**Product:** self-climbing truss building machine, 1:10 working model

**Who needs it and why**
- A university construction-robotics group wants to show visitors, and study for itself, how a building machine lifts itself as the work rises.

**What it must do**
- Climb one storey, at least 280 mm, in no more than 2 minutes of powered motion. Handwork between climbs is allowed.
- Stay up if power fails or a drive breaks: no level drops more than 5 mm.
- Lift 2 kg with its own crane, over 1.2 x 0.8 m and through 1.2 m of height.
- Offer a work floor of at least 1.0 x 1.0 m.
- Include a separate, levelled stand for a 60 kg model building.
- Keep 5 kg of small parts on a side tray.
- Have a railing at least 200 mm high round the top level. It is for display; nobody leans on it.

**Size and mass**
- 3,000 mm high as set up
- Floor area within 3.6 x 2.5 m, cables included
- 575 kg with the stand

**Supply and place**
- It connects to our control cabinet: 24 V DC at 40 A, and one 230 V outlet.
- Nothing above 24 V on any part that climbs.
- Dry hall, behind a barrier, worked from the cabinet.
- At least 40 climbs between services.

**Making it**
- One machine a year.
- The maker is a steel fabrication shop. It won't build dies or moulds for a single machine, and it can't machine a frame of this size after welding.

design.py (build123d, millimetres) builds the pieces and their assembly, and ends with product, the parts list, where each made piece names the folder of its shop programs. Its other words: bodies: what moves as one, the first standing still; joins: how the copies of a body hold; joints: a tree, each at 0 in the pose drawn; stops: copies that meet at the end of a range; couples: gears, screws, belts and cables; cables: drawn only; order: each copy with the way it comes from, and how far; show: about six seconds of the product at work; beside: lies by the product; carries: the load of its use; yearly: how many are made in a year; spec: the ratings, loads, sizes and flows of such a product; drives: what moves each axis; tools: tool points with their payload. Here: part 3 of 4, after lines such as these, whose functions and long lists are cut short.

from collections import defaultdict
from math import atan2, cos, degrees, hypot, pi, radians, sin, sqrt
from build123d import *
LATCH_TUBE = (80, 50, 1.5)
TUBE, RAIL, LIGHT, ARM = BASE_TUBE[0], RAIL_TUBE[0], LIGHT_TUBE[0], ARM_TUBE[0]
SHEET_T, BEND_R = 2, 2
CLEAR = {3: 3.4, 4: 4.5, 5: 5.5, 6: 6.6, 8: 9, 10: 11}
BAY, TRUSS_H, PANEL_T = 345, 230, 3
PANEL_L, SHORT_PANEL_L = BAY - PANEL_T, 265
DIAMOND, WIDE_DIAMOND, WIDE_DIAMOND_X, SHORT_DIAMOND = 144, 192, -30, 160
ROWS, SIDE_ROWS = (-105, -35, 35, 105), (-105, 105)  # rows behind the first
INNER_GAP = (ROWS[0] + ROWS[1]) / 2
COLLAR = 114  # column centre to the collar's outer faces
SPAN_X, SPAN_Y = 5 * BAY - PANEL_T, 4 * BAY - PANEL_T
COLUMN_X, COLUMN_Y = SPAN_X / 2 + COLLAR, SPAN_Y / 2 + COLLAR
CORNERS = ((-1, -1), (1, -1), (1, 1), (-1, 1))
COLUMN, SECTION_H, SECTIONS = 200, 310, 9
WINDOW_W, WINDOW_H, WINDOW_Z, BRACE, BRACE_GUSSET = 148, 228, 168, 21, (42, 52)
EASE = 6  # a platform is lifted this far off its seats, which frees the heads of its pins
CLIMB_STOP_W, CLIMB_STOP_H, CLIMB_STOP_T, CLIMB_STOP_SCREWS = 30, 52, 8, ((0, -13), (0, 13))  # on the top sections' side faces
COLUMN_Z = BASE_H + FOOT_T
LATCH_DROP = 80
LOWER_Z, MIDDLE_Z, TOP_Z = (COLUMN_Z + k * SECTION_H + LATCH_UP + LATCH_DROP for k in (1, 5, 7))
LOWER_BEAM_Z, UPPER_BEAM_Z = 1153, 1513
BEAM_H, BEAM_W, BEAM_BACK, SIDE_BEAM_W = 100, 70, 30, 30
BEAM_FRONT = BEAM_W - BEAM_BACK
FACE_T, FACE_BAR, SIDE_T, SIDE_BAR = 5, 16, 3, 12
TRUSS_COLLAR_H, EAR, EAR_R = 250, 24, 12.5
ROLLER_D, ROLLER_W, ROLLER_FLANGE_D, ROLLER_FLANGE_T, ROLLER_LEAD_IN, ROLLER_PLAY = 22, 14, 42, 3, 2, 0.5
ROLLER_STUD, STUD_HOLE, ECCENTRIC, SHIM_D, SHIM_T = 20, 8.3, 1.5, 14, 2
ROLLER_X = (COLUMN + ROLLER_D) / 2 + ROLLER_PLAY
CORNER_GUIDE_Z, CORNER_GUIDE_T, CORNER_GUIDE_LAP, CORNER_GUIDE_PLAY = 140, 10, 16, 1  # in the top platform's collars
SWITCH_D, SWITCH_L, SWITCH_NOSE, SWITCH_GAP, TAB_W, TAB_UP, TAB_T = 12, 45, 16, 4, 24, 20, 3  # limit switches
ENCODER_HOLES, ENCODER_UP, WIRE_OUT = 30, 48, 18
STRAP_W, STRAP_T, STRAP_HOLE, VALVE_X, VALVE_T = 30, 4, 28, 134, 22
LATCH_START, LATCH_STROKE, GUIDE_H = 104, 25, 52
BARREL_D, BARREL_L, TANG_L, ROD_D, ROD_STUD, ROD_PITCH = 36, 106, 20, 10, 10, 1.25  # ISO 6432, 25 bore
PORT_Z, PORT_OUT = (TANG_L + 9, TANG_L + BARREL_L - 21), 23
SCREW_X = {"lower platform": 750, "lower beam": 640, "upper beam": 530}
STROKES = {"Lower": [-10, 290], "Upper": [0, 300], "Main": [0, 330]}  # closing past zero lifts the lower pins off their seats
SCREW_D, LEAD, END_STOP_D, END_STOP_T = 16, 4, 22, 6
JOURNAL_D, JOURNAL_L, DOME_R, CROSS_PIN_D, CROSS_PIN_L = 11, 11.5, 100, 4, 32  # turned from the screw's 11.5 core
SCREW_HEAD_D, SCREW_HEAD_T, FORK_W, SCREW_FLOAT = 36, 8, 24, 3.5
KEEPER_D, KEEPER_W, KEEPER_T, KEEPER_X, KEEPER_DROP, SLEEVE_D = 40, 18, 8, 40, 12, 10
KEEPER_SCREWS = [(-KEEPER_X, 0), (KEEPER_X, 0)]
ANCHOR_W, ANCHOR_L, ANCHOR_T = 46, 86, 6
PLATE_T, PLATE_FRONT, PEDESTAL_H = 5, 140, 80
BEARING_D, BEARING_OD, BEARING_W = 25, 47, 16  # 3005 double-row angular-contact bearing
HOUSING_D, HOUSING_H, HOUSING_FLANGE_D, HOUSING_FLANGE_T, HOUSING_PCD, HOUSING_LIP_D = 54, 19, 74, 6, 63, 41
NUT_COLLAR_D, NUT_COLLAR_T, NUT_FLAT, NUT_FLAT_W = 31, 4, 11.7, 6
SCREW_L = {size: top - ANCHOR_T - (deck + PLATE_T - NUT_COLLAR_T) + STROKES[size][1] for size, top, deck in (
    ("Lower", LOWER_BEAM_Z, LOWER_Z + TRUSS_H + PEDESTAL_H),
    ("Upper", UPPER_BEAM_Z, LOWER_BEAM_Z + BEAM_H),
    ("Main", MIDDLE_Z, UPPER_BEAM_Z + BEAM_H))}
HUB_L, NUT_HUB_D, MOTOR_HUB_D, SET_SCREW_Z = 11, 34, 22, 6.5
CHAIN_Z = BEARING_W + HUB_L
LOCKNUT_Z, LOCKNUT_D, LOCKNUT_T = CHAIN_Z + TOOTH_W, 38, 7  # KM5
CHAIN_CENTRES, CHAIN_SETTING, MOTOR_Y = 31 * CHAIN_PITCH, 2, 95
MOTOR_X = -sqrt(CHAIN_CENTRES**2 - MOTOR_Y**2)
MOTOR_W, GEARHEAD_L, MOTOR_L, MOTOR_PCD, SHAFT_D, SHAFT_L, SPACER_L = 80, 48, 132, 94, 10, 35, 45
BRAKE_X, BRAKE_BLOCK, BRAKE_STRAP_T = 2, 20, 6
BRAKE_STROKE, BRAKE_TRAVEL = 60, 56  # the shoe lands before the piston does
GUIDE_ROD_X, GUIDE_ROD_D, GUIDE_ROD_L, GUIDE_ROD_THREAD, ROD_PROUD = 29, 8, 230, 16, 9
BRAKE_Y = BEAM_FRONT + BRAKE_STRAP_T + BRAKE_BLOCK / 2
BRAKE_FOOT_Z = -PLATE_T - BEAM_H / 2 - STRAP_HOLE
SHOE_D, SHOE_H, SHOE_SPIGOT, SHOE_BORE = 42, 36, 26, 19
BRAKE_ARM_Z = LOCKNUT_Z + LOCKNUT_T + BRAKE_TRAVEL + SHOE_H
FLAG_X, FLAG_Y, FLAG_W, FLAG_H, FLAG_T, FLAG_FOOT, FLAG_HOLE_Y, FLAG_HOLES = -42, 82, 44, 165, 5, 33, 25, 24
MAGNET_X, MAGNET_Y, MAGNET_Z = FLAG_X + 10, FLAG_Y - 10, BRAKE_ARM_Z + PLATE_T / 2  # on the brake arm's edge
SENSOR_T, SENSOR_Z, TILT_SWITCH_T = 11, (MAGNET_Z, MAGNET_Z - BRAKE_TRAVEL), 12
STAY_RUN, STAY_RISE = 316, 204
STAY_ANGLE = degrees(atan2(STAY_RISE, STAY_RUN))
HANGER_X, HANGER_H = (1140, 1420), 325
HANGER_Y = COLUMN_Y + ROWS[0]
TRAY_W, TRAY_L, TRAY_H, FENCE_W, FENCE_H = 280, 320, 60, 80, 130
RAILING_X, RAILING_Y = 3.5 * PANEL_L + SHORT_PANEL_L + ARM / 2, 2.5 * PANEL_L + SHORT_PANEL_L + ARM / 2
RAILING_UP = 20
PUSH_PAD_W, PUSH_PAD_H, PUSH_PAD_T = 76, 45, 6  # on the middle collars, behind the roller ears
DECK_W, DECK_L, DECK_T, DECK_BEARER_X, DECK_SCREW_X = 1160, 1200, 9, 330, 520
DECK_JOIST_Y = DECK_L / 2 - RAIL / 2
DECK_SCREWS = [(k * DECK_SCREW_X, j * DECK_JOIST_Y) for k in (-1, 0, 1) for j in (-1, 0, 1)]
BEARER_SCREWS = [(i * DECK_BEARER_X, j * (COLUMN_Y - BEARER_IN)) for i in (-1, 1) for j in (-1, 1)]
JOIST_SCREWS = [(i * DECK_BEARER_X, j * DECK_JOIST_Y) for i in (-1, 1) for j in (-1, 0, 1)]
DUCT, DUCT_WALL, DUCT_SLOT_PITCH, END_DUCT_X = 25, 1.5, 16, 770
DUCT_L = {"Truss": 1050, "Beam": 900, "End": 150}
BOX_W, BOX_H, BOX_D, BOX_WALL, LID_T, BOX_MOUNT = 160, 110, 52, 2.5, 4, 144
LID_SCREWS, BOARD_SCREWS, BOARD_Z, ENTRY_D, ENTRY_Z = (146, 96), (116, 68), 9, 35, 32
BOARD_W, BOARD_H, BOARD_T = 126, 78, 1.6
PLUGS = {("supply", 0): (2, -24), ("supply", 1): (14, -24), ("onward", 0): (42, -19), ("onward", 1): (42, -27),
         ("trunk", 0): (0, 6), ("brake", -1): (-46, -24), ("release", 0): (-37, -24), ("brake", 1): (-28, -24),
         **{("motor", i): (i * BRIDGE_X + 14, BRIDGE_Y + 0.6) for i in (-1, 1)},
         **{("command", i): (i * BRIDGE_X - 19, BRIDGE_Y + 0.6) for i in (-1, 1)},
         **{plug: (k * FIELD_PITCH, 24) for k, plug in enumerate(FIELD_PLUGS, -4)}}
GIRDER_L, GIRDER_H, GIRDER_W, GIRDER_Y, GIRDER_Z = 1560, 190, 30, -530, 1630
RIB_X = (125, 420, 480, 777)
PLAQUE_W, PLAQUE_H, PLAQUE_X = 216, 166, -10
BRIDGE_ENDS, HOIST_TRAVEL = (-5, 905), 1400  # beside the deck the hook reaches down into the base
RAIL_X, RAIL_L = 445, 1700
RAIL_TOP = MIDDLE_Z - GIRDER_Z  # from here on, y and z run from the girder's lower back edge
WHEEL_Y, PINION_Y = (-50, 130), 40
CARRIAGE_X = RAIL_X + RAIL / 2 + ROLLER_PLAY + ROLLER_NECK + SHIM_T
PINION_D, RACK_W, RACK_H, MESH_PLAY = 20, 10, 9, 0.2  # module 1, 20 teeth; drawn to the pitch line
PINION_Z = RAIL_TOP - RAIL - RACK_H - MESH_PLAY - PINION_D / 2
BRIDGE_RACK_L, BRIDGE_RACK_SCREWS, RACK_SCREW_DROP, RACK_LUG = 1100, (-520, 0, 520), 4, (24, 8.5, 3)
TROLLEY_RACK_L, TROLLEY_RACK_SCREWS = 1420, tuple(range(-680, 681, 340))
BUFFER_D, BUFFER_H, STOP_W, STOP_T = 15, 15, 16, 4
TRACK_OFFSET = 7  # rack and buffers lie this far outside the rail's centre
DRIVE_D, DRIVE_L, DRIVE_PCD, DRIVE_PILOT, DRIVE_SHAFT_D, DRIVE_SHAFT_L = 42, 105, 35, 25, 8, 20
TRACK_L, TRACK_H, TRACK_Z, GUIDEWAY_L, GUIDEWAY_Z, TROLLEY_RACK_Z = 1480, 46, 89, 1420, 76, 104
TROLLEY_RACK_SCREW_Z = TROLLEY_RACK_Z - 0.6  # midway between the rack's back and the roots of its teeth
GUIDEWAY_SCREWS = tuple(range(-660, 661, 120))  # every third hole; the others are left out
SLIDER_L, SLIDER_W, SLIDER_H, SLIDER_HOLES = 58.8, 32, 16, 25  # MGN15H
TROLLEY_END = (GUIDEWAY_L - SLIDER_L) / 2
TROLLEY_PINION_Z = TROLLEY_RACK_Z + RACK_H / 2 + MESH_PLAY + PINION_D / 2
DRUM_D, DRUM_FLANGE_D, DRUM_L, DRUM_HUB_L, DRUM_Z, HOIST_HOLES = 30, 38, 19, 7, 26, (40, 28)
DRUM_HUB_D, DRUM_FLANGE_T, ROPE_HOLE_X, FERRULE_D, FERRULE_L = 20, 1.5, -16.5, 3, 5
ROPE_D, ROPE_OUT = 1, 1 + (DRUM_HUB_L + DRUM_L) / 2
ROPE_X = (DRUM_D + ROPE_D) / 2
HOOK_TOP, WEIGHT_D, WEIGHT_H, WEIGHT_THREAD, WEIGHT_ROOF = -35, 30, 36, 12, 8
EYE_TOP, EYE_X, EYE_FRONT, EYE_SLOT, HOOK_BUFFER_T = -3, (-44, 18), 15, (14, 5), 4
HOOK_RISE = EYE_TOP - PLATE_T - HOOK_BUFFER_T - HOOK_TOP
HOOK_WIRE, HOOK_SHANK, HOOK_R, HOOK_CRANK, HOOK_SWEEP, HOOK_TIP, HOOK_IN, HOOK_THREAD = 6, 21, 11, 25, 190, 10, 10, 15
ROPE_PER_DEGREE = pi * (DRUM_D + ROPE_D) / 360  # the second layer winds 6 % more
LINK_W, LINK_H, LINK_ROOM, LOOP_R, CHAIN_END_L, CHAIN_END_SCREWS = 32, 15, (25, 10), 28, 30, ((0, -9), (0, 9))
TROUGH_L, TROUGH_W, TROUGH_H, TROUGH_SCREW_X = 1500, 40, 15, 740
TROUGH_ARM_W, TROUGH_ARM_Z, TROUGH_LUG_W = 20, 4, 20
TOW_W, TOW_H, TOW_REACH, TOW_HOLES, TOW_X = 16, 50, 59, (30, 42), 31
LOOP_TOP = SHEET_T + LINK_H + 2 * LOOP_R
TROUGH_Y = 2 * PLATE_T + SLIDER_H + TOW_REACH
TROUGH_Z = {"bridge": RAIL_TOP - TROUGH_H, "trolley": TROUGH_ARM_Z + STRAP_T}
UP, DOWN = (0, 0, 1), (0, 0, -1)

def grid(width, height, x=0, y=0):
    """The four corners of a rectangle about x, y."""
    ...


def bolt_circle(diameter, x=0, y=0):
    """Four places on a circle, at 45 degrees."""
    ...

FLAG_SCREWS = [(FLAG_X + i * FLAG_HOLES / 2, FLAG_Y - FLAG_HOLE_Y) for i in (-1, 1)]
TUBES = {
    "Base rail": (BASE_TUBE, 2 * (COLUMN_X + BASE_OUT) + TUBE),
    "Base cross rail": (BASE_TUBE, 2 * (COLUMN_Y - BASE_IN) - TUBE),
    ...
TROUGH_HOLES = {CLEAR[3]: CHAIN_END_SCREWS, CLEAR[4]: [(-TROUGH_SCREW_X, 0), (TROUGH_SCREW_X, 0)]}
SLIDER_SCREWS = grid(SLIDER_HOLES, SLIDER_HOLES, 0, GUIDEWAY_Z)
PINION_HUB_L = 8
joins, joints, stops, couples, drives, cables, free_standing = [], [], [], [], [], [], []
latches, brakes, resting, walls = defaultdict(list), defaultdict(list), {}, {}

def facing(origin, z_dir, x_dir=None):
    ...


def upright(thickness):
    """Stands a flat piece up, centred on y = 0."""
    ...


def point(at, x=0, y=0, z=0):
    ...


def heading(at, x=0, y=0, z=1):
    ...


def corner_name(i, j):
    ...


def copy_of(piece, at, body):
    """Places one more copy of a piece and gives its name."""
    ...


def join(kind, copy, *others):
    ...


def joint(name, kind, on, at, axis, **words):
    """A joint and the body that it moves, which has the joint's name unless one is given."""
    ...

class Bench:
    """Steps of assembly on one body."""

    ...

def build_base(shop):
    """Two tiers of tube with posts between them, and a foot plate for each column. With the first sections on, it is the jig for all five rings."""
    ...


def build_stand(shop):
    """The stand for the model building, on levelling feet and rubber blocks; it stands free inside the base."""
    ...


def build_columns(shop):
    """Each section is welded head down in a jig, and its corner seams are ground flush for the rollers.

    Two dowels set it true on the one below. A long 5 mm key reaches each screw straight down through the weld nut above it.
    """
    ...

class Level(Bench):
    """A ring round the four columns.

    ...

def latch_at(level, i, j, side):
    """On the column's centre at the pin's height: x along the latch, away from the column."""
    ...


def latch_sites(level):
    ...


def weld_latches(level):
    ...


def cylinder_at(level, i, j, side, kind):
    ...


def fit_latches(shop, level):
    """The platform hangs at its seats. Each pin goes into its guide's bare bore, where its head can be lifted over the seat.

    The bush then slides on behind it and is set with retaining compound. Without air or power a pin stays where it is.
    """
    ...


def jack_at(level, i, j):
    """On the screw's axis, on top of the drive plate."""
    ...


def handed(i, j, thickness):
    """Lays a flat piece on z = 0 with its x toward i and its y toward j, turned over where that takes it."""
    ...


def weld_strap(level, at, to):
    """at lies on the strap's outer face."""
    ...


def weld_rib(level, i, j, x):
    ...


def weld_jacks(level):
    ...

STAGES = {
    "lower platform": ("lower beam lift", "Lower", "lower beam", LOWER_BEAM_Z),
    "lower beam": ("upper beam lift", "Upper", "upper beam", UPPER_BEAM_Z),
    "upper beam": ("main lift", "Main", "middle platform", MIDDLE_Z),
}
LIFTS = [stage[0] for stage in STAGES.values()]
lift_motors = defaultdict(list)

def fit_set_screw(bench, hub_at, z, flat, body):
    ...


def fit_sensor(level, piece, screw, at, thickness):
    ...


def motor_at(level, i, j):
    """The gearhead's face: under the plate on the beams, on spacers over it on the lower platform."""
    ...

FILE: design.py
def fit_jack(level, i, j):
    """Gearmotor, chain and the bronze nut that turns on the hanging screw.

    Screw, dome and chain are greased with lithium EP 2; every 50 climbs the stage is run out and its open screws are brushed anew.
    """
    at, motor = jack_at(level, i, j), motor_at(level, i, j)
    nut_body = joint(f"{level.body} {corner_name(i, j)} nut", "hinge", level.body, point(at), UP)
    shaft_body = joint(f"{level.body} {corner_name(i, j)} motor", "hinge", level.body, point(motor), UP)

    bench = Bench(nut_body)
    nut = bench.put("Lift nut", at)
    inner, _ = bench.step([copy_of("Bearing inner", at, nut_body), copy_of("Bearing outer", at, level.body)])
    join("press", inner, nut)  # k5 seat, clamped by the lock nut
    bench.put("Bearing housing", at, body=level.body)
    wheel = bench.put("Nut sprocket", at * Pos(0, 0, BEARING_W))
    lock_nut = bench.put("Lock nut", at * Pos(0, 0, LOCKNUT_Z))
    fit_set_screw(bench, at, BEARING_W + SET_SCREW_Z, NUT_FLAT, nut_body)
    lift, size, above, top = STAGES[level.body]
    dome = Pos(*point(at)[:2], top - ANCHOR_T)
    screw = bench.put(f"{size} lead screw", dome, travel=SCREW_L[size], body=above)
    screw_end = dome * facing((0, 0, -SCREW_L[size]), DOWN)
    end_stop = bench.put("End stop", screw_end, DOWN, body=above)
    bench.screw("Countersunk screw", screw_end, z=END_STOP_T, body=above)
    couples.append({"follows": nut_body, "drive": lift, "ratio": -360 / LEAD, "between": [nut, screw]})
    stops.append({"joint": lift, "at": STROKES[size][1], "between": [end_stop, nut]})
    if level.kind == "Truss":
        stops.append({"joint": lift, "at": STROKES[size][0], "between": [end_stop, level.pads[i, j, -i]]})
    level.mount(nut_body, bench, travel=SCREW_L[size])
    level.screw("Screw M4x10", at, bolt_circle(HOUSING_PCD), HOUSING_FLANGE_T)

    bench, standing = Bench(shaft_body), level.kind == "Truss"
    unit = bench.step([copy_of("Lift motor", motor, level.body), copy_of("Lift motor shaft", motor, shaft_body)], DOWN)
    pinion_at = motor * Pos(0, 0, SPACER_L - LOCKNUT_Z - HUB_L if standing else PLATE_T + BEARING_W)
    if standing:
        pinion = bench.put("Motor sprocket", pinion_at, DOWN)
        fit_set_screw(bench, pinion_at, SET_SCREW_Z, SHAFT_D / 2 - 1, shaft_body)
        level.put_all("Motor spacer", [motor * Pos(x, y, 0) for x, y in bolt_circle(MOTOR_PCD)])
        level.mount(shaft_body, bench)
        level.screw("Screw M5x60", motor, bolt_circle(MOTOR_PCD), SPACER_L + PLATE_T, 62)
    else:
        level.steps += bench.steps
        level.screw("Screw M5x16", motor, bolt_circle(MOTOR_PCD), PLATE_T)
        pinion = level.put("Motor sprocket", pinion_at, body=shaft_body)
        fit_set_screw(level, pinion_at, SET_SCREW_Z, SHAFT_D / 2 - 1, shaft_body)

    flag_at = at * Pos(i * FLAG_X, j * FLAG_Y, 0) * Rot(0, 0, 90 - 90 * j)
    level.put("Sensor bracket", flag_at)
    level.screw("Screw M4x10", at, [(i * x, j * y) for x, y in FLAG_SCREWS], FLAG_T)
    for z in SENSOR_Z:
        fit_sensor(level, "Sensor", "Screw M4x16", flag_at * facing((0, 0, z), (0, 1, 0), (1, 0, 0)), SENSOR_T)
    chain_at = at * Pos(i * MOTOR_X / 2, j * MOTOR_Y / 2, CHAIN_Z) * Rot(0, 0, degrees(atan2(j * MOTOR_Y, i * MOTOR_X)))
    chain = level.put("Chain", chain_at, in_place="wound")  # laid round the sprockets and closed with its connecting link
    couples.append({"follows": shaft_body, "drive": nut_body, "between": [pinion, wheel], "belt": chain})
    lift_motors[level.body].append(unit)
    fit_brake(level, i, j, lock_nut)

    level.put("Keeper", dome * Pos(0, 0, -KEEPER_DROP - KEEPER_T), body=above)
    head = level.put("Screw head", dome * Pos(0, 0, -JOURNAL_L) * Rot(0, 0, 90 + 90 * i), body=above)
    pin_at = dome * facing((0, -j * CROSS_PIN_L / 2, SCREW_HEAD_T / 2 - JOURNAL_L), (0, j, 0))
    join("press", level.put("Cross pin", pin_at, (0, j, 0), body=above), head, screw)


def fit_brake(level, i, j, lock_nut):
    """A lock past the chain: the shoe's dogs drop into the slots of the lock nut, which is tightened to 30 N m.

    Air holds the shoe up. Without air its weight and the cylinder's spring bring it down, and it catches within a quarter
    turn, 1 of lift. Two sensors tell on from off.
    """
    at = jack_at(level, i, j)
    foot = at * Pos(i * BRAKE_X, j * BRAKE_Y, BRAKE_FOOT_Z)
    name = joint(f"{level.body} {corner_name(i, j)} brake", "slide", level.body, point(foot, z=110), DOWN, range=[0, BRAKE_TRAVEL])
    unit = level.step([copy_of("Brake cylinder", foot, level.body), copy_of("Brake rod", foot * Pos(0, 0, 90), name)], DOWN, 150)
    level.screw("Screw M5x25", facing(point(foot), (0, j, 0)), z=BRAKE_BLOCK / 2, travel=26)
    bench = Bench(name)
    arm = bench.put("Brake arm", at * Pos(0, 0, BRAKE_ARM_Z) * handed(i, j, PLATE_T))
    join("weld", shoe := bench.put("Brake shoe", at * Pos(0, 0, BRAKE_ARM_Z - SHOE_H), DOWN), arm)
    join("glue", bench.put("Magnet", at * facing((i * MAGNET_X, j * MAGNET_Y, MAGNET_Z), (0, j, 0)), (0, j, 0)), arm)
    level.mount(name, bench, travel=220)
    level.put("Nyloc nut M6", at * Pos(i * BRAKE_X, j * BRAKE_Y, BRAKE_ARM_Z + PLATE_T), body=name)
    rod_at = at * Pos(i * GUIDE_ROD_X, j * BRAKE_Y, BRAKE_ARM_Z + PLATE_T)
    level.put("Guide rod", rod_at * Pos(0, 0, ROD_PROUD), DOWN, 150, body=name)
    level.put("Nut M8", rod_at, body=name)
    drives.append({"joint": name, "by": unit, "rated": 75, "peak": 85, "speed": 150})  # 16 bore pushing against its spring at 0.5 MPa
    stops.append({"joint": name, "at": BRAKE_TRAVEL, "between": [shoe, lock_nut]})
    brakes[level.body].append(name)


def encoder_at(level, i, j):
    return level.face_at(i, j, j) * Pos(0, level.height - FACE_BAR / 2, 0)


def fit_encoder(level, i, j):
    at = encoder_at(level, i, j)
    level.put("Encoder", at, (0, j, 0))
    level.screw("Screw M4x8", at, [(k * ENCODER_HOLES / 2, 0) for k in (-1, 1)], 3)


def weld_anchors(level, below):
    """Anchors for the screws that carry this level, and pegs for the encoder wires of the level below."""
    for i, j in CORNERS:
        seats = level.end_bay(i, j)
        if level.kind == "Beam":
            weld_rib(level, i, j, SCREW_X[below.body])
        level.weld("Screw anchor", Pos(i * SCREW_X[below.body], j * COLUMN_Y, level.z - ANCHOR_T), seats[1:3] or seats, DOWN)
        level.fittings.append((fit_peg, level.face_at(i, j, j) * Pos(0, FACE_BAR / 2, 0), corner_name(i, j)))


def fit_peg(level, at, corner):
    bench = Bench(level.body)
    bench.screw("Screw M4x25", at, z=25 - FACE_T)
    bench.put("Nut M4", at, heading(at, z=-1))
    level.mount(f"{level.body} {corner} peg", bench, heading(at))


def stack(shop, level, below):
    """A level is lowered over the columns onto the domes of the four screws below it, and their keepers are screwed up to it."""
    lift, size, *_ = STAGES[below.body]
    joint(lift, "slide", below.body, (0, 0, level.z), UP, moves=level.body, range=STROKES[size])
    spots = [(i * SCREW_X[below.body], j * COLUMN_Y) for i, j in CORNERS]
    shop.mount(level.body, level, travel=lift_over(level))
    for x, y in spots:
        under = facing((x, y, level.z - ANCHOR_T), DOWN, (1, 0, 0))
        for out, _ in KEEPER_SCREWS:
            shop.put("Keeper spacer", under * Pos(out, 0, 0), body=level.body, path=[[out / 3, 0, 0]] * (out * x < 0) + [[0, y / 3, 0]])
        shop.screw("Screw M5x25", under, KEEPER_SCREWS, KEEPER_DROP + KEEPER_T, 30, level.body)
    # 2.7 N m at 75 rpm, chain 1:1 at 95 %, greased Tr16x4 at 35 %: 1400 N a screw, against 870 N with the top platform aboard.
    # Four motors in step drive the stage; one is named for all
    drives.append({"joint": lift, "by": lift_motors[below.body][0], "rated": 5600, "peak": 8400, "speed": 5, "brake": True})


def lift_over(level):
    return COLUMN_Z + SECTIONS * SECTION_H + 400 - level.z


valves, boxes, tilt_switches = defaultdict(list), defaultdict(list), {}


def weld_valve(level, x, y, z, to):
    at = facing((x, y - STRAP_T, level.z + z), (0, -1, 0), (1, 0, 0))
    weld_strap(level, at, [to])
    level.fittings.append((fit_valve, at))
    valves[level.body].append(at)


def fit_valve(level, at):
    coils = [copy_of("Valve coil", at * Rot(0, 0, turn) * Pos(0, 38, 1), level.body) for turn in (0, 180)]
    level.step([copy_of("Valve", at, level.body), *coils], heading(at))
    level.screw("Screw M3x25", at, [(0, -STRAP_HOLE), (0, STRAP_HOLE)], VALVE_T, 30)


def weld_box(level, at, to):
    for k in (-1, 1):
        weld_strap(level, at * Pos(k * BOX_MOUNT / 2, 0, 0), [to])
    level.fittings.append((fit_box, at))
    boxes[level.body].append(at)


def fit_box(level, at):
    box = level.put("Junction box", at, heading(at))
    level.screw("Pan screw M3x6", at, [(-BOX_MOUNT / 2, 0), (BOX_MOUNT / 2, 0)], BOX_WALL, 60)
    level.put("Crane board" if level.z == MIDDLE_Z else "Driver board", at * Pos(0, 0, BOARD_Z), heading(at), 60)
    level.screw("Pan screw M3x6", at, grid(*BOARD_SCREWS), BOARD_Z + BOARD_T, 60)
    for i in (-1, 1):
        entry = at * facing((i * BOX_W / 2, 0, ENTRY_Z), (i, 0, 0))
        join("snap", level.put("Grommet", entry, heading(entry)), box)
    level.put("Box lid", at * Pos(0, 0, BOX_D), heading(at))
    level.screw("Pan screw M4x12", at, grid(*LID_SCREWS), BOX_D + LID_T)


def fit_duct(level, piece, at, to):
    join("glue", level.put(piece, at, heading(at)), *to)

def build_lower_platform():
    level = Level("lower platform", LOWER_Z, "Truss")
    level.ring("Truss panel")
    weld_latches(level)
    for i, j in CORNERS:
        at = latch_at(level, i, j, i) * Pos(COLLAR, 0, LATCH_DROP + STAY_RISE) * Rot(0, 90 + STAY_ANGLE, 0)
        stay = level.weld("Stay", at, [level.sides[i, j, i], level.latch_beams[i, j, i]], (i, 0, 1))
        if i < 0:
            weld_box(level, at * facing((-TUBE / 2 - STRAP_T, 0, 290), (-1, 0, 0), DOWN), stay)
    weld_jacks(level)
    for side in (-1, 1):
        weld_valve(level, -COLUMN_X + side * VALVE_X, -COLUMN_Y - COLLAR, TRUSS_H / 2, level.faces[-1, -1, -1])
    for j in (-1, 1):
        level.fittings.append((fit_duct, "Truss duct", Pos(0, j * (COLUMN_Y + INNER_GAP), LOWER_Z + TRUSS_H + SHEET_T), level.joint_plates[0, j]))
    return level


def build_beam_level(body, z, beam, below):
    level = Level(body, z, "Beam")
    level.ring(beam)
    weld_anchors(level, below)
    weld_jacks(level)
    weld_valve(level, -COLUMN_X - VALVE_X, -COLUMN_Y - COLLAR, BEAM_H / 2, level.faces[-1, -1, -1])
    for j in (-1, 1):
        weld_box(level, facing((0, j * (COLUMN_Y + BEAM_FRONT + STRAP_T), z + BEAM_H / 2), (0, j, 0), (-j, 0, 0)), *level.end_bay(1, j))
        for piece, x in (("End duct", -END_DUCT_X), ("Beam duct", 0), ("End duct", END_DUCT_X)):
            level.fittings.insert(0, (fit_duct, piece, Pos(x, j * (COLUMN_Y + 5), z + BEAM_H), level.end_bay(1, j)))
    return level


def fit_deck(level):
    """All screwed, so that sheet, joists and bearers come out singly at the side for high lifts.

    The bearers' end holes are marked off the drive beams once the ring is welded, since it may have shrunk by more than their play.
    """
    at = Pos(0, 0, level.z + BEAM_H)
    level.put_all("Deck bearer", [at * facing((i * DECK_BEARER_X, -TUBES["Deck bearer"][1] / 2, LIGHT / 2), (0, 1, 0), UP) for i in (-1, 1)])
    level.screw("Screw M5x30", at, BEARER_SCREWS, LIGHT, 32)
    for j in (-1, 1):
        under = [at * Pos(x, y, -SHEET_T) * Rot(180, 0, 0) for x, y in BEARER_SCREWS if y * j > 0]
        level.put_all("Nyloc nut M5", under, path=[[0, 0, -12], [0, j * 150, 0]])
    level.put_all("Deck joist", [at * facing((-DECK_W / 2, j * DECK_JOIST_Y, LIGHT + RAIL / 2), (1, 0, 0), UP) for j in (-1, 0, 1)])
    level.screw("Screw M5x60", at, JOIST_SCREWS, LIGHT + RAIL, 62)
    level.screw("Nyloc nut M5", at * Rot(180, 0, 0), JOIST_SCREWS)
    top = at * Pos(0, 0, LIGHT + RAIL)
    level.put("Deck", top)
    level.screw("Tapping screw 4.2x16", top, DECK_SCREWS, DECK_T)


def weld_hanger(level, i):
    """A side bracket."""
    z, posts, rails = level.z - HANGER_H + LIGHT / 2, {}, []
    for j in (-1, 1):
        for x in HANGER_X:
            posts[x, j] = level.weld("Hanger post", Pos(i * x, j * HANGER_Y, level.z - HANGER_H), level.wings[i, j][:1], DOWN)
        level.weld("Hanger tie", facing((i * (HANGER_X[0] + LIGHT / 2), j * HANGER_Y, z), (i, 0, 0), UP), [posts[x, j] for x in HANGER_X], DOWN)
    for x in HANGER_X:
        rails.append(level.weld("Hanger rail", facing((i * x, LIGHT / 2 - HANGER_Y, z), (0, 1, 0), UP), [posts[x, -1], posts[x, 1]], DOWN))
    for y in (-HANGER_Y / 3, HANGER_Y / 3):
        level.weld("Hanger tie", facing((i * (HANGER_X[0] + LIGHT / 2), y, z), (i, 0, 0), UP), rails, DOWN)
    tilt_switches[i] = facing((i * (HANGER_X[1] - 45), -HANGER_Y - LIGHT / 2 - STRAP_T, z + 16), (0, -1, 0), (1, 0, 0))
    weld_strap(level, tilt_switches[i] * Rot(0, 0, 90), [posts[HANGER_X[1], -1]])
    level.fittings += [(Bench.put, "Tilt switch", tilt_switches[i], (0, -1, 0)),
                       (Bench.screw, "Screw M3x16", tilt_switches[i], [(0, 0), (STRAP_HOLE, 0)], TILT_SWITCH_T)]
    if i < 0:
        level.weld("Tray", facing((-HANGER_X[1], TRAY_L / 2 + LIGHT - HANGER_Y, z - LIGHT / 2 - TRAY_H), (1, 0, 0), (0, 1, 0)), rails, DOWN)
    else:
        at = Pos(HANGER_X[1] + 5 - FENCE_W / 2, (LIGHT + SHEET_T) / 2 - HANGER_Y, z + 40 + FENCE_H / 2) * upright(SHEET_T)
        level.weld("Fence", at, [posts[HANGER_X[1], -1]], (0, 1, 0))


def rail_stops(i):
    """The inner faces of the two stops on a crane rail."""
    return [facing((i * (RAIL_X + TRACK_OFFSET), GIRDER_Y + wheel + end + j * (ROLLER_D / 2 + BUFFER_H), MIDDLE_Z + STOP_W / 2), (0, -j, 0), UP)
            for j, wheel, end in zip((-1, 1), WHEEL_Y, BRIDGE_ENDS)]


def rack_lugs(i):
    """On a bridge rack's inner side, under the rail: z away from the rack, y down."""
    return [facing((i * (RAIL_X + TRACK_OFFSET - RACK_W / 2), y, MIDDLE_Z - RAIL), (-i, 0, 0), (0, i, 0)) for y in BRIDGE_RACK_SCREWS]


def fit_limit_switch(bench, at):
    """at lies on the sensing face; the switch is set in its tab between two nuts."""
    bench.put("Switch nut", at * Pos(0, 0, SWITCH_NOSE) * Rot(180, 0, 0), heading(at, 0, 1, 0), TRUSS_H)
    bench.put("Limit switch", at, heading(at), SWITCH_L)
    bench.put("Switch nut", at * Pos(0, 0, SWITCH_NOSE + TAB_T), heading(at))


def fit_chain_end(bench, at):
    """at lies on the sheet that the bracket stands on."""
    bench.put("Chain end", at, path=[heading(at, z=20), heading(at, 60, 0, 0), heading(at, z=300)])
    bench.screw("Tapping screw 2.9x6.5", at * Rot(180, 0, 0), CHAIN_END_SCREWS, SHEET_T, 10)


def fit_tow_arm(level, body, at):
    """The arm goes on with the energy chain's moving end under its foot."""
    bench = Bench(body)
    bench.put("Tow arm", at)
    fit_chain_end(bench, RUNS[body] * Pos(TOWED_X[body], 0, LOOP_TOP) * Rot(180, 0, 0))
    level.mount(f"{body} tow arm", bench, heading(at, 0, -1, 0))
    level.screw("Screw M4x8", at * Rot(90, 0, 0), [(0, up) for up in TOW_HOLES], SHEET_T, body=body)


def fit_buffer(bench, at, way_out):
    return bench.put("Buffer", at, path=[heading(at, z=STOP_T + 0.5), way_out])


def build_middle_platform(below):
    level = Level("middle platform", MIDDLE_Z, "Truss")
    level.ring("Single panel")
    level.cantilevers("Single panel")
    weld_latches(level)
    weld_anchors(level, below)
    for (i, j, side), plate_below in level.sides.items():
        at = Pos(i * COLUMN_X + side * COLLAR, j * COLUMN_Y, MIDDLE_Z + TRUSS_H) * Rot(0, 0, 90) * upright(PUSH_PAD_T)
        level.pads[i, j, side] = level.weld("Push pad", at, [plate_below])
    level.weld("Cable bar", facing((-SPAN_X / 2, 0, MIDDLE_Z + TRUSS_H - LIGHT / 2), (1, 0, 0), UP), [level.frames[i, 0][1] for i in (-1, 1)])
    end_x = COLUMN_X + COLLAR + BAY
    for i in (-1, 1):
        at = Pos(i * (COLUMN_X + COLLAR + PANEL_L / 2), 0, MIDDLE_Z) * Rot(0, 0, 90 - 90 * i) * upright(PANEL_T)
        tie = level.weld("Single panel", at, level.frames[i, 0][1:2], (i, 0, 0))
        at = Pos(i * (end_x - PANEL_T / 2), 0, MIDDLE_Z) * Rot(0, 0, 90) * upright(PANEL_T)
        end = level.weld("End truss", at, [tie, level.frames[i, -1], level.frames[i, 1]], (i, 0, 0))
        for y in (-1.5 * BAY, -0.5 * BAY) * (i < 0):
            weld_box(level, facing((-end_x - STRAP_T, y, MIDDLE_Z + 170), (-1, 0, 0), (0, -1, 0)), end)
        weld_hanger(level, i)
        panels = level.spans[0, -1][2 + i][1:] + level.spans[0, 1][2 + i][:3]
        rail = level.weld("Crane rail", facing((i * RAIL_X, -i * RAIL_L / 2, MIDDLE_Z - RAIL / 2), (0, i, 0), UP), panels, DOWN)
        for at in rail_stops(i):
            level.weld("Buffer stop", at * Pos(0, 0, -STOP_T), [rail])
        for at in rack_lugs(i):
            level.weld("Rack lug", at, [rail], DOWN)
    lugs = [level.weld("Trough lug", Pos(RUNS["bridge"].position.X + i * (TROUGH_W + TROUGH_LUG_W) / 2, j * (COLUMN_Y + ROWS[0]), MIDDLE_Z - TROUGH_H / 2) * upright(PANEL_T),
                       [level.spans[0, j][i > 0][min(j, 0)]], DOWN) for i, j in CORNERS]
    level.weld("Chain trough", RUNS["bridge"] * TROUGH_LYING, lugs, DOWN)
    weld_valve(level, 10 - end_x, -COLUMN_Y - COLLAR, 130, level.frames[-1, -1])
    level.fittings.append((fit_crane,))
    return level


def fit_travel_drive(bench, name, at, pinion_z, axis):
    """A planetary gearmotor screwed through a plate, with its pinion."""
    joint(name, "hinge", bench.body, point(at), axis)
    unit = bench.step([copy_of("Travel motor", at, bench.body), copy_of("Travel motor shaft", at, name)], heading(at, z=-1))
    bench.screw("Screw M4x10", at, bolt_circle(DRIVE_PCD), PLATE_T)
    pinion = bench.put("Pinion", at * Pos(0, 0, pinion_z), heading(at), body=name)
    fit_set_screw(bench, at, pinion_z + PINION_HUB_L / 2, DRIVE_SHAFT_D / 2 - 1, name)
    return unit, pinion


GIRDER_AT = Pos(0, GIRDER_Y, GIRDER_Z)
GIRDER_BACK = GIRDER_AT * facing((0, 0, 0), (0, 1, 0), (-1, 0, 0))
TROLLEY_FACE = GIRDER_BACK * Pos(0, 0, 2 * PLATE_T + SLIDER_H) * Rot(0, 180, 0)
ROPE_AT = point(TROLLEY_FACE, ROPE_X, DRUM_Z, PLATE_T + ROPE_OUT)
HOOK_AT = Pos(ROPE_AT[0], ROPE_AT[1], GIRDER_Z + HOOK_TOP)
DRUM_AT = TROLLEY_FACE * Pos(0, DRUM_Z, PLATE_T + 1)
EYE_AT = Pos(ROPE_AT[0], ROPE_AT[1], GIRDER_Z + EYE_TOP - PLATE_T)
HOIST_SWITCH_AT = EYE_AT * facing((-WEIGHT_D / 2 - SWITCH_GAP, 0, -TAB_UP), (-1, 0, 0), (0, 1, 0))
CLIMB_SWITCH_AT = facing((-COLUMN_X - COLUMN / 2 - CLIMB_STOP_T - SWITCH_GAP, -COLUMN_Y, TOP_Z + TAB_UP), (-1, 0, 0), (0, -1, 0))
# Under the middle of each energy chain's trough, x along the travel; and where the chain's moving end stands
RUNS = {"bridge": Pos(-CARRIAGE_X - PLATE_T - TOW_REACH, 0, GIRDER_Z + TROUGH_Z["bridge"]) * Rot(0, 0, 90),
        "trolley": GIRDER_AT * Pos(0, TROUGH_Y, TROUGH_Z["trolley"])}
TOWED_X = {"bridge": GIRDER_Y + PINION_Y, "trolley": TOW_X}
TROUGH_LYING = Pos(0, TROUGH_W / 2, 0) * Rot(90, 0, 0)
PINION_RATIO = 360 / (pi * PINION_D)  # degrees a millimetre


def build_trolley(rack):
    bench = Bench("trolley")
    trolley = bench.put("Trolley plate", TROLLEY_FACE)
    eye = bench.weld("Rope eye", EYE_AT, [trolley], DOWN)
    bench.weld("Hoist switch tab", HOIST_SWITCH_AT * Pos(0, 0, SWITCH_NOSE), [eye], DOWN)
    fit_limit_switch(bench, HOIST_SWITCH_AT)
    unit, pinion = fit_travel_drive(bench, "trolley pinion", TROLLEY_FACE * Pos(0, TROLLEY_PINION_Z, 0), PLATE_T - 1.5, (0, 1, 0))
    couples.append({"follows": "trolley pinion", "drive": "trolley", "ratio": PINION_RATIO, "between": [pinion, rack], "unit": True})
    drives.append({"joint": "trolley", "by": unit, "rated": 45, "peak": 90, "speed": 50})  # 0.5 N m on a radius of 10, at 90 %

    at = TROLLEY_FACE * Pos(0, DRUM_Z, 0)
    joint("hoist", "hinge", "trolley", point(at), (0, 1, 0), moves="drum", range=[-HOOK_RISE / ROPE_PER_DEGREE, HOIST_TRAVEL / ROPE_PER_DEGREE])
    unit = bench.step([copy_of("Hoist motor", at, "trolley"), copy_of("Hoist motor shaft", at, "drum")], (0, 1, 0))
    bench.screw("Screw M4x10", at, grid(*HOIST_HOLES), PLATE_T)
    drum = bench.put("Drum", DRUM_AT, heading(at), body="drum")
    bench.put("Ferrule", DRUM_AT * Pos(ROPE_HOLE_X, 0, DRUM_HUB_L - FERRULE_L), (-1, 0, 0), body="drum")
    fit_set_screw(bench, at, PLATE_T + 1 + DRUM_HUB_L / 2, DRIVE_SHAFT_D / 2 - 1, "drum")
    joint("rope", "cord", "trolley", point(EYE_AT), DOWN, moves="hook", range=[-HOOK_RISE, HOIST_TRAVEL])
    couples.append({"follows": "rope", "drive": "hoist", "ratio": ROPE_PER_DEGREE, "drum": drum})
    drives.append({"joint": "hoist", "by": unit, "rated": 2, "peak": 4, "speed": 72, "brake": True})
    return bench


def fit_crane(level):
    joint("bridge", "slide", level.body, (0, GIRDER_Y + PINION_Y, MIDDLE_Z), (0, 1, 0), range=list(BRIDGE_ENDS))
    joint("trolley", "slide", "bridge", point(GIRDER_BACK, 0, GUIDEWAY_Z, 2 * PLATE_T), (1, 0, 0), range=[-TROLLEY_END, TROLLEY_END])
    bench = Bench("bridge")
    girder = bench.put("Girder", GIRDER_AT * Rot(0, 0, 180))
    for i in (-1, 1):
        for x in RIB_X:
            bench.weld("Girder rib", GIRDER_AT * Pos(i * x, -SHEET_T, SHEET_T) * Rot(0, 0, -90) * upright(SHEET_T), [girder], (0, -1, 0))
        bench.weld("End carriage", GIRDER_AT * Pos(i * (CARRIAGE_X + PLATE_T / 2), 0, 0) * Rot(0, 0, 90) * upright(PLATE_T), [girder])
        bench.weld("Trough arm", GIRDER_AT * Pos(i * TROUGH_SCREW_X, 0, TROUGH_ARM_Z), [girder], (0, 1, 0))
    track = bench.weld("Track bar", GIRDER_BACK, [girder], (0, 1, 0))
    ends = [GIRDER_AT * facing((i * (GUIDEWAY_L / 2 + BUFFER_H), PLATE_T + STOP_W / 2, GUIDEWAY_Z), (-i, 0, 0), UP) for i in (-1, 1)]
    for at in ends:
        bench.weld("Trolley stop", at * Pos(0, 0, -STOP_T), [track], (0, 1, 0))
    buffers = [fit_buffer(bench, at, [0, 40, 0]) for at in ends]
    join("glue", bench.put("Centre plate", GIRDER_AT * Pos(PLAQUE_X, -1.5 * SHEET_T, 5 + PLAQUE_H / 2) * upright(SHEET_T), (0, -1, 0)), girder)

    at = GIRDER_BACK * Pos(0, TROLLEY_RACK_Z, PLATE_T)
    rack = bench.put("Trolley rack", at, (0, 1, 0))
    bench.screw("Screw M3x8", at, [(x, TROLLEY_RACK_SCREW_Z - TROLLEY_RACK_Z) for x in TROLLEY_RACK_SCREWS], 4)
    at = GIRDER_BACK * Pos(0, GUIDEWAY_Z, PLATE_T)
    _, slider = bench.step([copy_of("Guideway", at, "bridge"), copy_of("Slider", at, "trolley")], (0, 1, 0))
    bench.screw("Screw M3x10", at, [(x, 0) for x in GUIDEWAY_SCREWS], 5.5)
    for i, buffer in zip((-1, 1), buffers):
        stops.append({"joint": "trolley", "at": i * TROLLEY_END, "between": [slider, buffer]})
    bench.mount("trolley", build_trolley(rack), (0, 1, 0))
    bench.screw("Screw M3x8", GIRDER_BACK, SLIDER_SCREWS, 2 * PLATE_T + SLIDER_H, body="trolley")
    bench.put("Trolley trough", RUNS["trolley"] * TROUGH_LYING, (0, 1, 0), 2 * TROUGH_W)
    bench.screw("Pan screw M4x6", RUNS["trolley"], TROUGH_HOLES[CLEAR[4]], SHEET_T)
    fit_chain_end(bench, RUNS["trolley"] * Pos(0, 0, SHEET_T))
    fit_tow_arm(bench, "trolley", RUNS["trolley"] * Pos(TOW_X, -TOW_REACH, LOOP_TOP) * Rot(0, 0, 180))
    fit_chain_end(level, RUNS["bridge"] * Pos(0, 0, SHEET_T))

    for i, side in ((-1, "left"), (1, "right")):
        at = facing((i * (RAIL_X + TRACK_OFFSET), 0, MIDDLE_Z - RAIL), DOWN, (0, 1, 0))
        rack = level.put("Bridge rack", at, DOWN)
        level.put_all("Screw M3x12", [lug * Pos(0, RACK_SCREW_DROP, RACK_LUG[2]) for lug in rack_lugs(i)], (-i, 0, 0), 30)
        at = GIRDER_AT * facing((i * (CARRIAGE_X + PLATE_T), PINION_Y, PINION_Z), (-i, 0, 0), (0, 1, 0))
        unit, pinion = fit_travel_drive(bench, f"{side} bridge pinion", at, PLATE_T + 3.5, (1, 0, 0))
        couples.append({"follows": f"{side} bridge pinion", "drive": "bridge", "ratio": PINION_RATIO, "between": [pinion, rack], "unit": True})
    drives.append({"joint": "bridge", "by": unit, "rated": 90, "peak": 180, "speed": 50})  # a motor at each rail; one is named for both
    level.mount("bridge", bench, DOWN, 120)
    for i in (-1, 1):
        at = GIRDER_AT * facing((i * CARRIAGE_X, 0, RAIL_TOP + ROLLER_D / 2), (-i, 0, 0), (0, 1, 0))
        studs, wheels = [(y + j * ECCENTRIC, 0) for y, j in zip(WHEEL_Y, (-1, 1))], []
        for (y, _), j in zip(studs, (-1, 1)):
            wheel = Bench("bridge")
            wheels.append(wheel.put("Roller", at * Pos(y, 0, SHIM_T) * Rot(0, 0, 90 * j)))
            wheel.put("Roller shim", at * Pos(y, 0, 0), (i, 0, 0))
            level.mount(f"{corner_name(i, j)} bridge wheel", wheel, path=[[0, j * 18, 0], [0, 0, 300]])
        level.screw("Nyloc nut M8", at * Rot(180, 0, 0), studs, PLATE_T, body="bridge")
        buffers = [fit_buffer(level, at, [0, 0, 300]) for at in rail_stops(i)]
    stops.extend({"joint": "bridge", "at": end, "between": pair} for end, *pair in zip(BRIDGE_ENDS, wheels, buffers))
    fit_tow_arm(level, "bridge", RUNS["bridge"] * Pos(TOWED_X["bridge"], -TOW_REACH, LOOP_TOP + SHEET_T) * Rot(180, 0, 0))

    bench = Bench("hook")
    weight = bench.put("Hook weight", HOOK_AT)
    join("glue", buffer := bench.put("Hook buffer", HOOK_AT), weight)
    stops.append({"joint": "hoist", "at": -HOOK_RISE / ROPE_PER_DEGREE, "between": [buffer, "Rope eye-1"]})
    bench.put("Ferrule", HOOK_AT * Pos(0, 0, -WEIGHT_ROOF - FERRULE_L), DOWN)
    shank = Bench("hook")
    shank.put("Hook", HOOK_AT * Pos(0, 0, HOOK_IN - WEIGHT_H))
    shank.put("Hook nut", HOOK_AT * facing((0, 0, -WEIGHT_H), DOWN))
    bench.mount("hook with its nut", shank, DOWN)
    level.mount("hook", bench, DOWN)


def build_top_platform():
    level = Level("top platform", TOP_Z, "Truss")
    level.ring("Truss panel")
    level.cantilevers("Truss panel")
    weld_latches(level)
    for i, j in CORNERS:
        for a, b in CORNERS:
            at = Pos(i * COLUMN_X, j * COLUMN_Y, TOP_Z + CORNER_GUIDE_Z) * handed(a, b, CORNER_GUIDE_T)
            level.weld("Corner guide", at, [level.sides[i, j, a], level.faces[i, j, b]], (-a, -b, 0))  # set with feelers once the ring has cooled
    level.weld("Switch tab", CLIMB_SWITCH_AT * Pos(0, 0, SWITCH_NOSE), [level.latch_beams[-1, -1, -1]], travel=TRUSS_COLLAR_H)
    level.fittings.append((fit_limit_switch, CLIMB_SWITCH_AT))
    weld_valve(level, -COLUMN_X - COLLAR - PANEL_L / 2 - DIAMOND, -COLUMN_Y - ROWS[3] - PANEL_T / 2, 130, level.wings[-1, -1][3])
    long, short = ("Truss panel", PANEL_L), ("Short panel", SHORT_PANEL_L)
    ends, z = defaultdict(list), TOP_Z + RAILING_UP
    for i, j in ((0, -1), (1, 0), (0, 1), (-1, 0)):
        if j:
            roots = dict(zip([(k - 1.5) * BAY for k in range(4)], level.frames[0, j]))
            for k in (-1, 1):
                roots |= {k * COLUMN_X + side * ROLLER_X: level.faces[k, j, j] for side in (-1, 1)}
                roots[k * (COLUMN_X + COLLAR + BAY - PANEL_T / 2)] = level.frames[k, j]
            arms = {x: level.weld("Railing arm", facing((x, j * (COLUMN_Y + COLLAR), z - ARM / 2), (0, j, 0), UP), [root], (0, j, 0)) for x, root in roots.items()}
            for centre in [k * (DUCT_L["Beam"] + 5) for k in (-1, 0, 1) if j > 0]:
                over = [arm for x, arm in arms.items() if abs(x - centre) < DUCT_L["Beam"] / 2]
                level.fittings.append((fit_duct, "Beam duct", Pos(centre, COLUMN_Y + 160, z - ARM) * Rot(180, 0, 0), over))
            row, line = [long, short, *[long] * 5, short, long], Pos(0, j * RAILING_Y, z)
        else:
            roots = dict(zip((-BAY, 0, BAY), level.frames[i, 0]))
            arms = {y: level.weld("Railing side arm", facing((i * (COLUMN_X + COLLAR), y, z - ARM / 2), (i, 0, 0), UP), [root], (i, 0, 0)) for y, root in roots.items()}
            row, line = [short, *[long] * 5, short], Pos(i * RAILING_X, 0, z) * Rot(0, 0, 90)
        lengths, panels, middle = [length for _, length in row], {}, len(row) // 2
        for k in sorted(range(len(row)), key=lambda k: abs(k - middle)):
            centre = sum(lengths[:k]) + lengths[k] / 2 - sum(lengths) / 2
            under = [arm for x, arm in arms.items() if abs(x - centre) < lengths[k] / 2 + 2]
            beside = [panels[n] for n in (k - 1, k + 1) if n in panels]
            panels[k] = level.weld(row[k][0], line * Pos(centre, 0, 0) * upright(PANEL_T), under + beside, (i, j, 1))
        for k, panel in ((-1, panels[0]), (1, panels[len(row) - 1])):
            ends[i or k, j or k].append(panel)
    for i, j in CORNERS:
        level.weld("Railing post", Pos(i * RAILING_X, j * RAILING_Y, z), ends[i, j], (i, j, 0))
    level.fittings.append((fit_duct, "Truss duct", Pos(0, -COLUMN_Y - ROWS[0], TOP_Z) * Rot(180, 0, 0), [bay[-1] for bay in level.spans[0, -1][1:4]]))
    return level


HEADROOM = TOP_Z - LATCH_TUBE[1] - GUIDE_H - MIDDLE_Z - TRUSS_H - PUSH_PAD_H  # then the push pads meet the top platform's latch guides
CLIMB_STOP_Z = COLUMN_Z + (SECTIONS - 1) * SECTION_H + WINDOW_Z
TOP_TRAVEL = CLIMB_STOP_Z - CLIMB_STOP_H / 2 - TOP_Z


def fit_climb_stops(shop):
    """They keep the top platform's lower rollers and corner guides on the columns, and move up when a section is added.

    The platform's limit switch sees one of them TAB_UP before the latch caps meet it.
    """
    fitted = {}
    for i, j in CORNERS:
        for side in (-1, 1):
            at = facing((i * COLUMN_X + side * COLUMN / 2, j * COLUMN_Y, CLIMB_STOP_Z), (side, 0, 0), (0, side, 0))
            fitted[i, j, side] = shop.put("Climb stop", at, heading(at))
            shop.screw("Countersunk screw M6x20", at, CLIMB_STOP_SCREWS, CLIMB_STOP_T, 25)
            shop.screw("Nyloc nut M6", at * Rot(0, 180, 0), CLIMB_STOP_SCREWS, SHEET_T)
    return fitted


def build_machine():
    shop = Bench("frame")
    build_base(shop)
    build_stand(shop)
    build_columns(shop)

    lower = build_lower_platform()
    lower.finish()
    shop.mount(lower.body, lower, travel=lift_over(lower))
    fit_latches(shop, lower)

    lower_beam = build_beam_level("lower beam", LOWER_BEAM_Z, "Lower drive beam", lower)
    lower_beam.finish()
    fit_deck(lower_beam)
    stack(shop, lower_beam, lower)

    upper_beam = build_beam_level("upper beam", UPPER_BEAM_Z, "Upper drive beam", lower_beam)
    upper_beam.finish()
    stack(shop, upper_beam, lower_beam)

    middle = build_middle_platform(upper_beam)
    middle.finish()
    stack(shop, middle, upper_beam)
    fit_latches(shop, middle)

    top = build_top_platform()
    top.finish()
    shop.mount(top.body, top, travel=lift_over(top))
    fit_latches(shop, top)
    climb_stops, site = fit_climb_stops(shop), (-1, -1, -1)
    # Both rest on their eight pins. The jacks move them: the lower platform hangs from the pinned middle one, the top
    # platform rides on its pads. A tree of joints has them as free slides
    for name, level, travel, stop in (("climb", lower, HEADROOM + TOP_TRAVEL, [middle.pads[site], top.latch_guides[site]]),
                                      ("top climb", top, TOP_TRAVEL, [top.latch_caps[site], climb_stops[site]])):
        joint(name, "slide", "frame", (0, 0, level.z), UP, moves=level.body, range=[0, travel], holds_by=resting[level.body])
        stops.append({"joint": name, "at": travel, "between": stop})
    return shop.steps, (lower, lower_beam, upper_beam, middle, top)


order, levels = build_machine()


def pins(platform, position):
    return dict.fromkeys(latches[f"{platform} platform"], position)


# What must have moved before an axis can run through its range
FIRST = {
    "climb": pins("lower", LATCH_STROKE) | pins("middle", LATCH_STROKE) | pins("top", LATCH_STROKE) | {"top climb": TOP_TRAVEL},
    "top climb": pins("top", LATCH_STROKE),
    **dict.fromkeys(LIFTS, pins("middle", LATCH_STROKE) | pins("top", LATCH_STROKE) | {"top climb": SECTION_H}),
    "hoist": {"bridge": BRIDGE_ENDS[1] / 2, "trolley": TROLLEY_END},
    **pins("lower", {"climb": EASE}), **pins("middle", {"main lift": EASE}), **pins("top", {"top climb": EASE}),
}
for entry in joints:
    if entry["name"] in FIRST:
        entry["after"] = FIRST[entry["name"]]


# ---------------------------------------------------------------- hoses and cables

# Runs are tied to the frames and ducts that they follow, and tubes branch at push-in tees; ties and tees are left out
BLACK, GREY, BLUE, ORANGE, EARTH = "black rubber", "grey plastic", "#1f6fd0 plastic", "#f2622e plastic", "#8fb31d plastic"
COIL_R, TRUNK_D = 34, 13


def stations(body, points, radius):
    """A run of straight lengths on one body, rounded at its corners."""
    points = [Vector(p) for p in points]
    legs = [b - a for a, b in zip(points, points[1:])]
    marks = [(points[0], legs[0])]
    for k, corner in enumerate(points[1:-1]):
        before, after = legs[k], legs[k + 1]
        cut = min(radius, before.length * (0.48 if k else 0.95), after.length * (0.48 if k < len(legs) - 2 else 0.95))
        marks += [(corner - before.normalized() * cut, before), (corner + after.normalized() * cut, after)]
    marks.append((points[-1], legs[-1]))
    return [[body, [round(v, 1) for v in at], [round(v, 3) for v in way.normalized()]] for at, way in marks]


def cable(d, finish, *runs, radius=40):
    """Each run is a body and the corners on it; between two runs the cable hangs free."""
    cables.append({"d": d, "finish": finish, "through": [s for body, *points in runs for s in stations(body, points, radius)]})


def coiled_hose(first, last, pitch, *points):
    """Self-coiling hose, wound round a curve from a place on one body to a place on the next."""
    curve = Edge.make_spline([Vector(p) for p in points])
    quarters, through = 4 * round(curve.length / pitch), []

    def wound(k):
        along = curve % (k / quarters)
        across = along.cross(Vector(0, 1, 0)).normalized()
        radius = COIL_R * sin(pi / 2 * min(k / 4, (quarters - k) / 4, 1))
        return curve @ (k / quarters) + (across * cos(k * pi / 2) + along.cross(across) * sin(k * pi / 2)) * radius

    for k in (0, *range(3, quarters - 2), quarters):
        way = wound(k + 0.1) - wound(k - 0.1) if 0 < k < quarters else curve % (k / quarters)
        through.append([first if k < quarters / 2 else last, [round(v, 1) for v in wound(k)], [round(v, 3) for v in way.normalized()]])
    cables.append({"d": 8, "finish": ORANGE, "through": through})


def outside(j, x, out, z):
    """A place so far outside the front (j = -1) or rear line of columns."""
    return x, j * (COLUMN_Y + out), z


# Where each lead lies in a box's entry
LANES = {"supply": (-6, 5), "motor": (5, 8), "encoder": (0, -9), "on": (10, 0), "off": (8, -6), "valve": (3, -2), "reeds": (-2, -3)}


def out_of_box(box, side, use, which=0):
    """From a plug on the board out through the entry in one side of its box."""
    (x, y), (across, up) = PLUGS[use, which], LANES[use]
    return (point(box, x, y, BOARD_Z + BOARD_T), point(box, x, y, ENTRY_Z + up),
            point(box, side * (BOX_W / 2 - 16), across, ENTRY_Z + up), point(box, side * (BOX_W / 2 + 45), across, ENTRY_Z + up))


def tail(box, start, plug):
    """Cores that leave a cable over one plug for another."""
    return point(box, *PLUGS[start], 26), point(box, *PLUGS[plug], 26), point(box, *PLUGS[plug], BOARD_Z + BOARD_T)


def wire_jack(level, i, j):
    """Leads to a corner's motor, brake sensors and encoder, and the encoder's wire."""
    box, body, on_beam = boxes[level.body][j > 0], level.body, level.kind == "Beam"
    x, _, z = point(jack_at(level, i, j))
    loop, channel = (outside(j, i * 225, 80, z - 45), outside(j, i * 205, 70, z + 55)), -i * j if on_beam else i

    def leave(use, out):
        """Out of the box and up to the run along the front of the drive plates."""
        if on_beam:
            return *out_of_box(box, channel, use, channel), *loop, outside(j, i * 280, out, z + 8)
        return *out_of_box(box, 1, use, channel), outside(j, -COLUMN_X - 150, out + 55, z - 90), outside(j, 100 - COLUMN_X, out + 30, z - 78)

    cable(3, GREY, (body, *tail(box, ("motor", channel), ("brake", channel))))
    if on_beam:
        cable(22, BLACK, (body, point(box, channel * (BOX_W / 2 + 8), 0, ENTRY_Z), *loop), radius=80)  # corrugated conduit
        cable(7, BLACK, (body, *out_of_box(box, channel, "motor", channel), outside(j, x + i * (MOTOR_X - 130), MOTOR_Y, level.z - 35),
                         outside(j, x + i * (MOTOR_X - MOTOR_W / 2 + 1), MOTOR_Y, level.z + 15)), radius=70)
    else:
        motor_x = x + i * MOTOR_X
        cable(7, BLACK, (body, *leave("motor", 122), outside(j, motor_x - 50, 128, z - 78), outside(j, motor_x, PLATE_FRONT + 50, z + 130),
                         outside(j, motor_x, MOTOR_Y + MOTOR_W / 2 - 1, z + 130)))
    run_z = z + 8 if on_beam else z - 78
    for use, height, aside, out in zip(("off", "on"), SENSOR_Z, (-13, -8), (PLATE_FRONT + 4, PLATE_FRONT + 8)):
        sensor_x = x + i * (FLAG_X + aside)
        cable(3, GREY, (body, *leave(use, out), outside(j, sensor_x, out, run_z), outside(j, sensor_x, out, z + height),
                        outside(j, sensor_x, FLAG_Y + SENSOR_T, z + height)))
    encoder = encoder_at(level, i, j)
    lead, hub = leave("encoder", PLATE_FRONT + 13), point(encoder, 0, ENCODER_UP, 46)
    if on_beam or i > 0:
        lead += (outside(j, i * (COLUMN_X - 100), PLATE_FRONT + 15, run_z),)
    cable(4, BLACK, (body, *lead, (hub[0] - i * 19, *hub[1:])))
    above, top = STAGES[body][2:]
    start = point(encoder, 0, ENCODER_UP + 36, WIRE_OUT)
    cables.append({"d": 0.8, "finish": "steel", "through": [[body, start, UP], [above, [*start[:2], top + FACE_BAR / 2 - 2], UP]]})


def from_valve(valve, line):
    """A tube from one of a valve's two outlets."""
    return point(valve, 28, 22 * line - 11, VALVE_T / 2), point(valve, 75 - 15 * line, 22 * line - 11, VALVE_T / 2)


def pipe_brakes(level):
    """Two lines from the level's valve lie on the wiring ducts, pass behind the jacks and branch to the four brake cylinders."""
    x, deck = SCREW_X[level.body], point(jack_at(level, 1, 1))[2]
    for line, port_z in enumerate((deck + BRAKE_FOOT_Z + 22, deck + 24)):
        z, behind, turn_x = deck + 24, -48 - 7 * line, x + 62 + 8 * line
        if level.kind == "Beam":
            on_duct, feed = (x - 190, 7 * line, z), [outside(-1, -COLUMN_X - 40, 195, z + 8 * line), outside(-1, 60 - COLUMN_X, 195, z + 8 * line)]
        else:
            on_duct, feed = (x - 220, INNER_GAP + 7 * line, level.z + TRUSS_H + SHEET_T + DUCT + 4), []

        def port(i, j):
            return (outside(j, i * turn_x, behind, z), outside(j, i * turn_x, 100, z), outside(j, i * (x + BRAKE_X), 110, port_z - 5),
                    outside(j, i * (x + BRAKE_X), BRAKE_Y + BRAKE_BLOCK / 2, port_z))

        def half(i, j):
            return outside(j, i * on_duct[0], *on_duct[1:]), outside(j, i * (x - 130), behind, z), *port(i, j)

        for j in (-1, 1):
            cable(6, BLUE, (level.body, *half(-1, j)[::-1], *half(1, j)), radius=25)
        tee = outside(-1, -turn_x, 20, z)
        cable(6, BLUE, (level.body, *from_valve(valves[level.body][-1], line), *feed, outside(-1, -turn_x - 15, 150, z), tee))
        side_x, side_z = (COLUMN_X - SIDE_BEAM_W / 2 - 4, BEAM_H) if level.kind == "Beam" else (SPAN_X / 2 - 4, TRUSS_H)
        front, rear = ((outside(j, -turn_x, 20, z), outside(j, -820, -150, z - 7 * line), outside(j, -side_x, -230, level.z + side_z - 5 - 7 * line)) for j in (-1, 1))
        cable(6, BLUE, (level.body, *front, *rear[::-1]))

def to_front(box, use, which):
    """A lead from a box at a platform's left end round to the platform's front."""
    lead = out_of_box(box, 1, use, which)
    x, y, z = lead[-1]
    return *lead, (x - 40, y - 25, z + 30), outside(-1, x - 30, 210, z + 30)


# The top platform's leads hang in a bight and a loop at the middle platform, which pay out when the two part
BIGHT = ((-1485, -1000, 1740), (-1385, -1000, 1610), (-1215, -985, 1760), (-1190, -950, 2080))
LOOP = ((-1485, -1012, 1970), (-1485, -1012, 1815), (-1590, -1012, 1815), (-1590, -1012, 1925), (-1465, -1020, 1925), (-1465, -1010, 2250))


def pipe_latches(level, host, box):
    """Two air lines and the reed switches' chain run along the front and the rear of a platform, with a branch to each cylinder.

    One lead is drawn for a cylinder's two reed switches.
    """
    for line, (d, finish, drop, along) in enumerate(((6, BLUE, PORT_OUT, PORT_Z[0]), (6, BLUE, PORT_OUT, PORT_Z[1]), (3, BLACK, PORT_OUT - 2, TANG_L + 34))):
        z, out = level.z + (24 if level.z == TOP_Z else 15) + 4 * line, COLLAR + 8 + 6 * line
        link_x = -COLUMN_X - out - 8 - BAY * bool(level.wings)
        branches = defaultdict(list)
        for i, j, side, kind in latch_sites(level):
            x, y, low = point(cylinder_at(level, i, j, side, kind), drop, 0, along)
            branches[j].append((outside(j, x, out, z), outside(j, x, out, low), (x, y + j * 3.5, low)))
        for j in (-1, 1):
            left, *between, right = sorted(branches[j])
            cable(d, finish, (level.body, *left[::-1], *right))
            for branch in between:
                cable(d, finish, (level.body, *branch))
        front, rear = ((outside(j, link_x + 200, out, z), outside(j, link_x, out + 8, z)) for j in (-1, 1))
        cable(d, finish, (level.body, *front, *rear[::-1]), radius=20)
        valve = valves[level.body][0]
        tee = outside(-1, point(valve)[0] + 170 + 30 * line, out, z)
        if finish == BLUE:
            cable(d, finish, (level.body, *from_valve(valve, line), tee))
        else:
            cable(d, finish, (host.body, *to_front(boxes[host.body][box], "reeds", 0), *BIGHT), (level.body, outside(-1, tee[0] - 90, 190, z - 40), tee))


def wire_valves(level, host, box):
    for which, valve in enumerate(valves[level.body]):
        if level.kind == "Beam":
            z = level.z + BEAM_H + 8
            lead = (*out_of_box(boxes[level.body][0], -1, "valve"), outside(-1, -260, PLATE_FRONT + 20, z), outside(-1, -COLUMN_X + 100, 190, z))
        else:
            lead = to_front(boxes[host.body][box], "valve", which)
        low, high = ((point(valve, 0, end * 70, 85), point(valve, 0, end * 70, 2 * VALVE_T - 1)) for end in (-1, 1))
        if level is host:
            cable(4, BLACK, (level.body, *lead, *high))
        else:
            cable(4, BLACK, (host.body, *lead, *LOOP), (level.body, point(valve, 0, -220, 85), *low))
        cable(4, BLACK, (level.body, *low[::-1], *high))
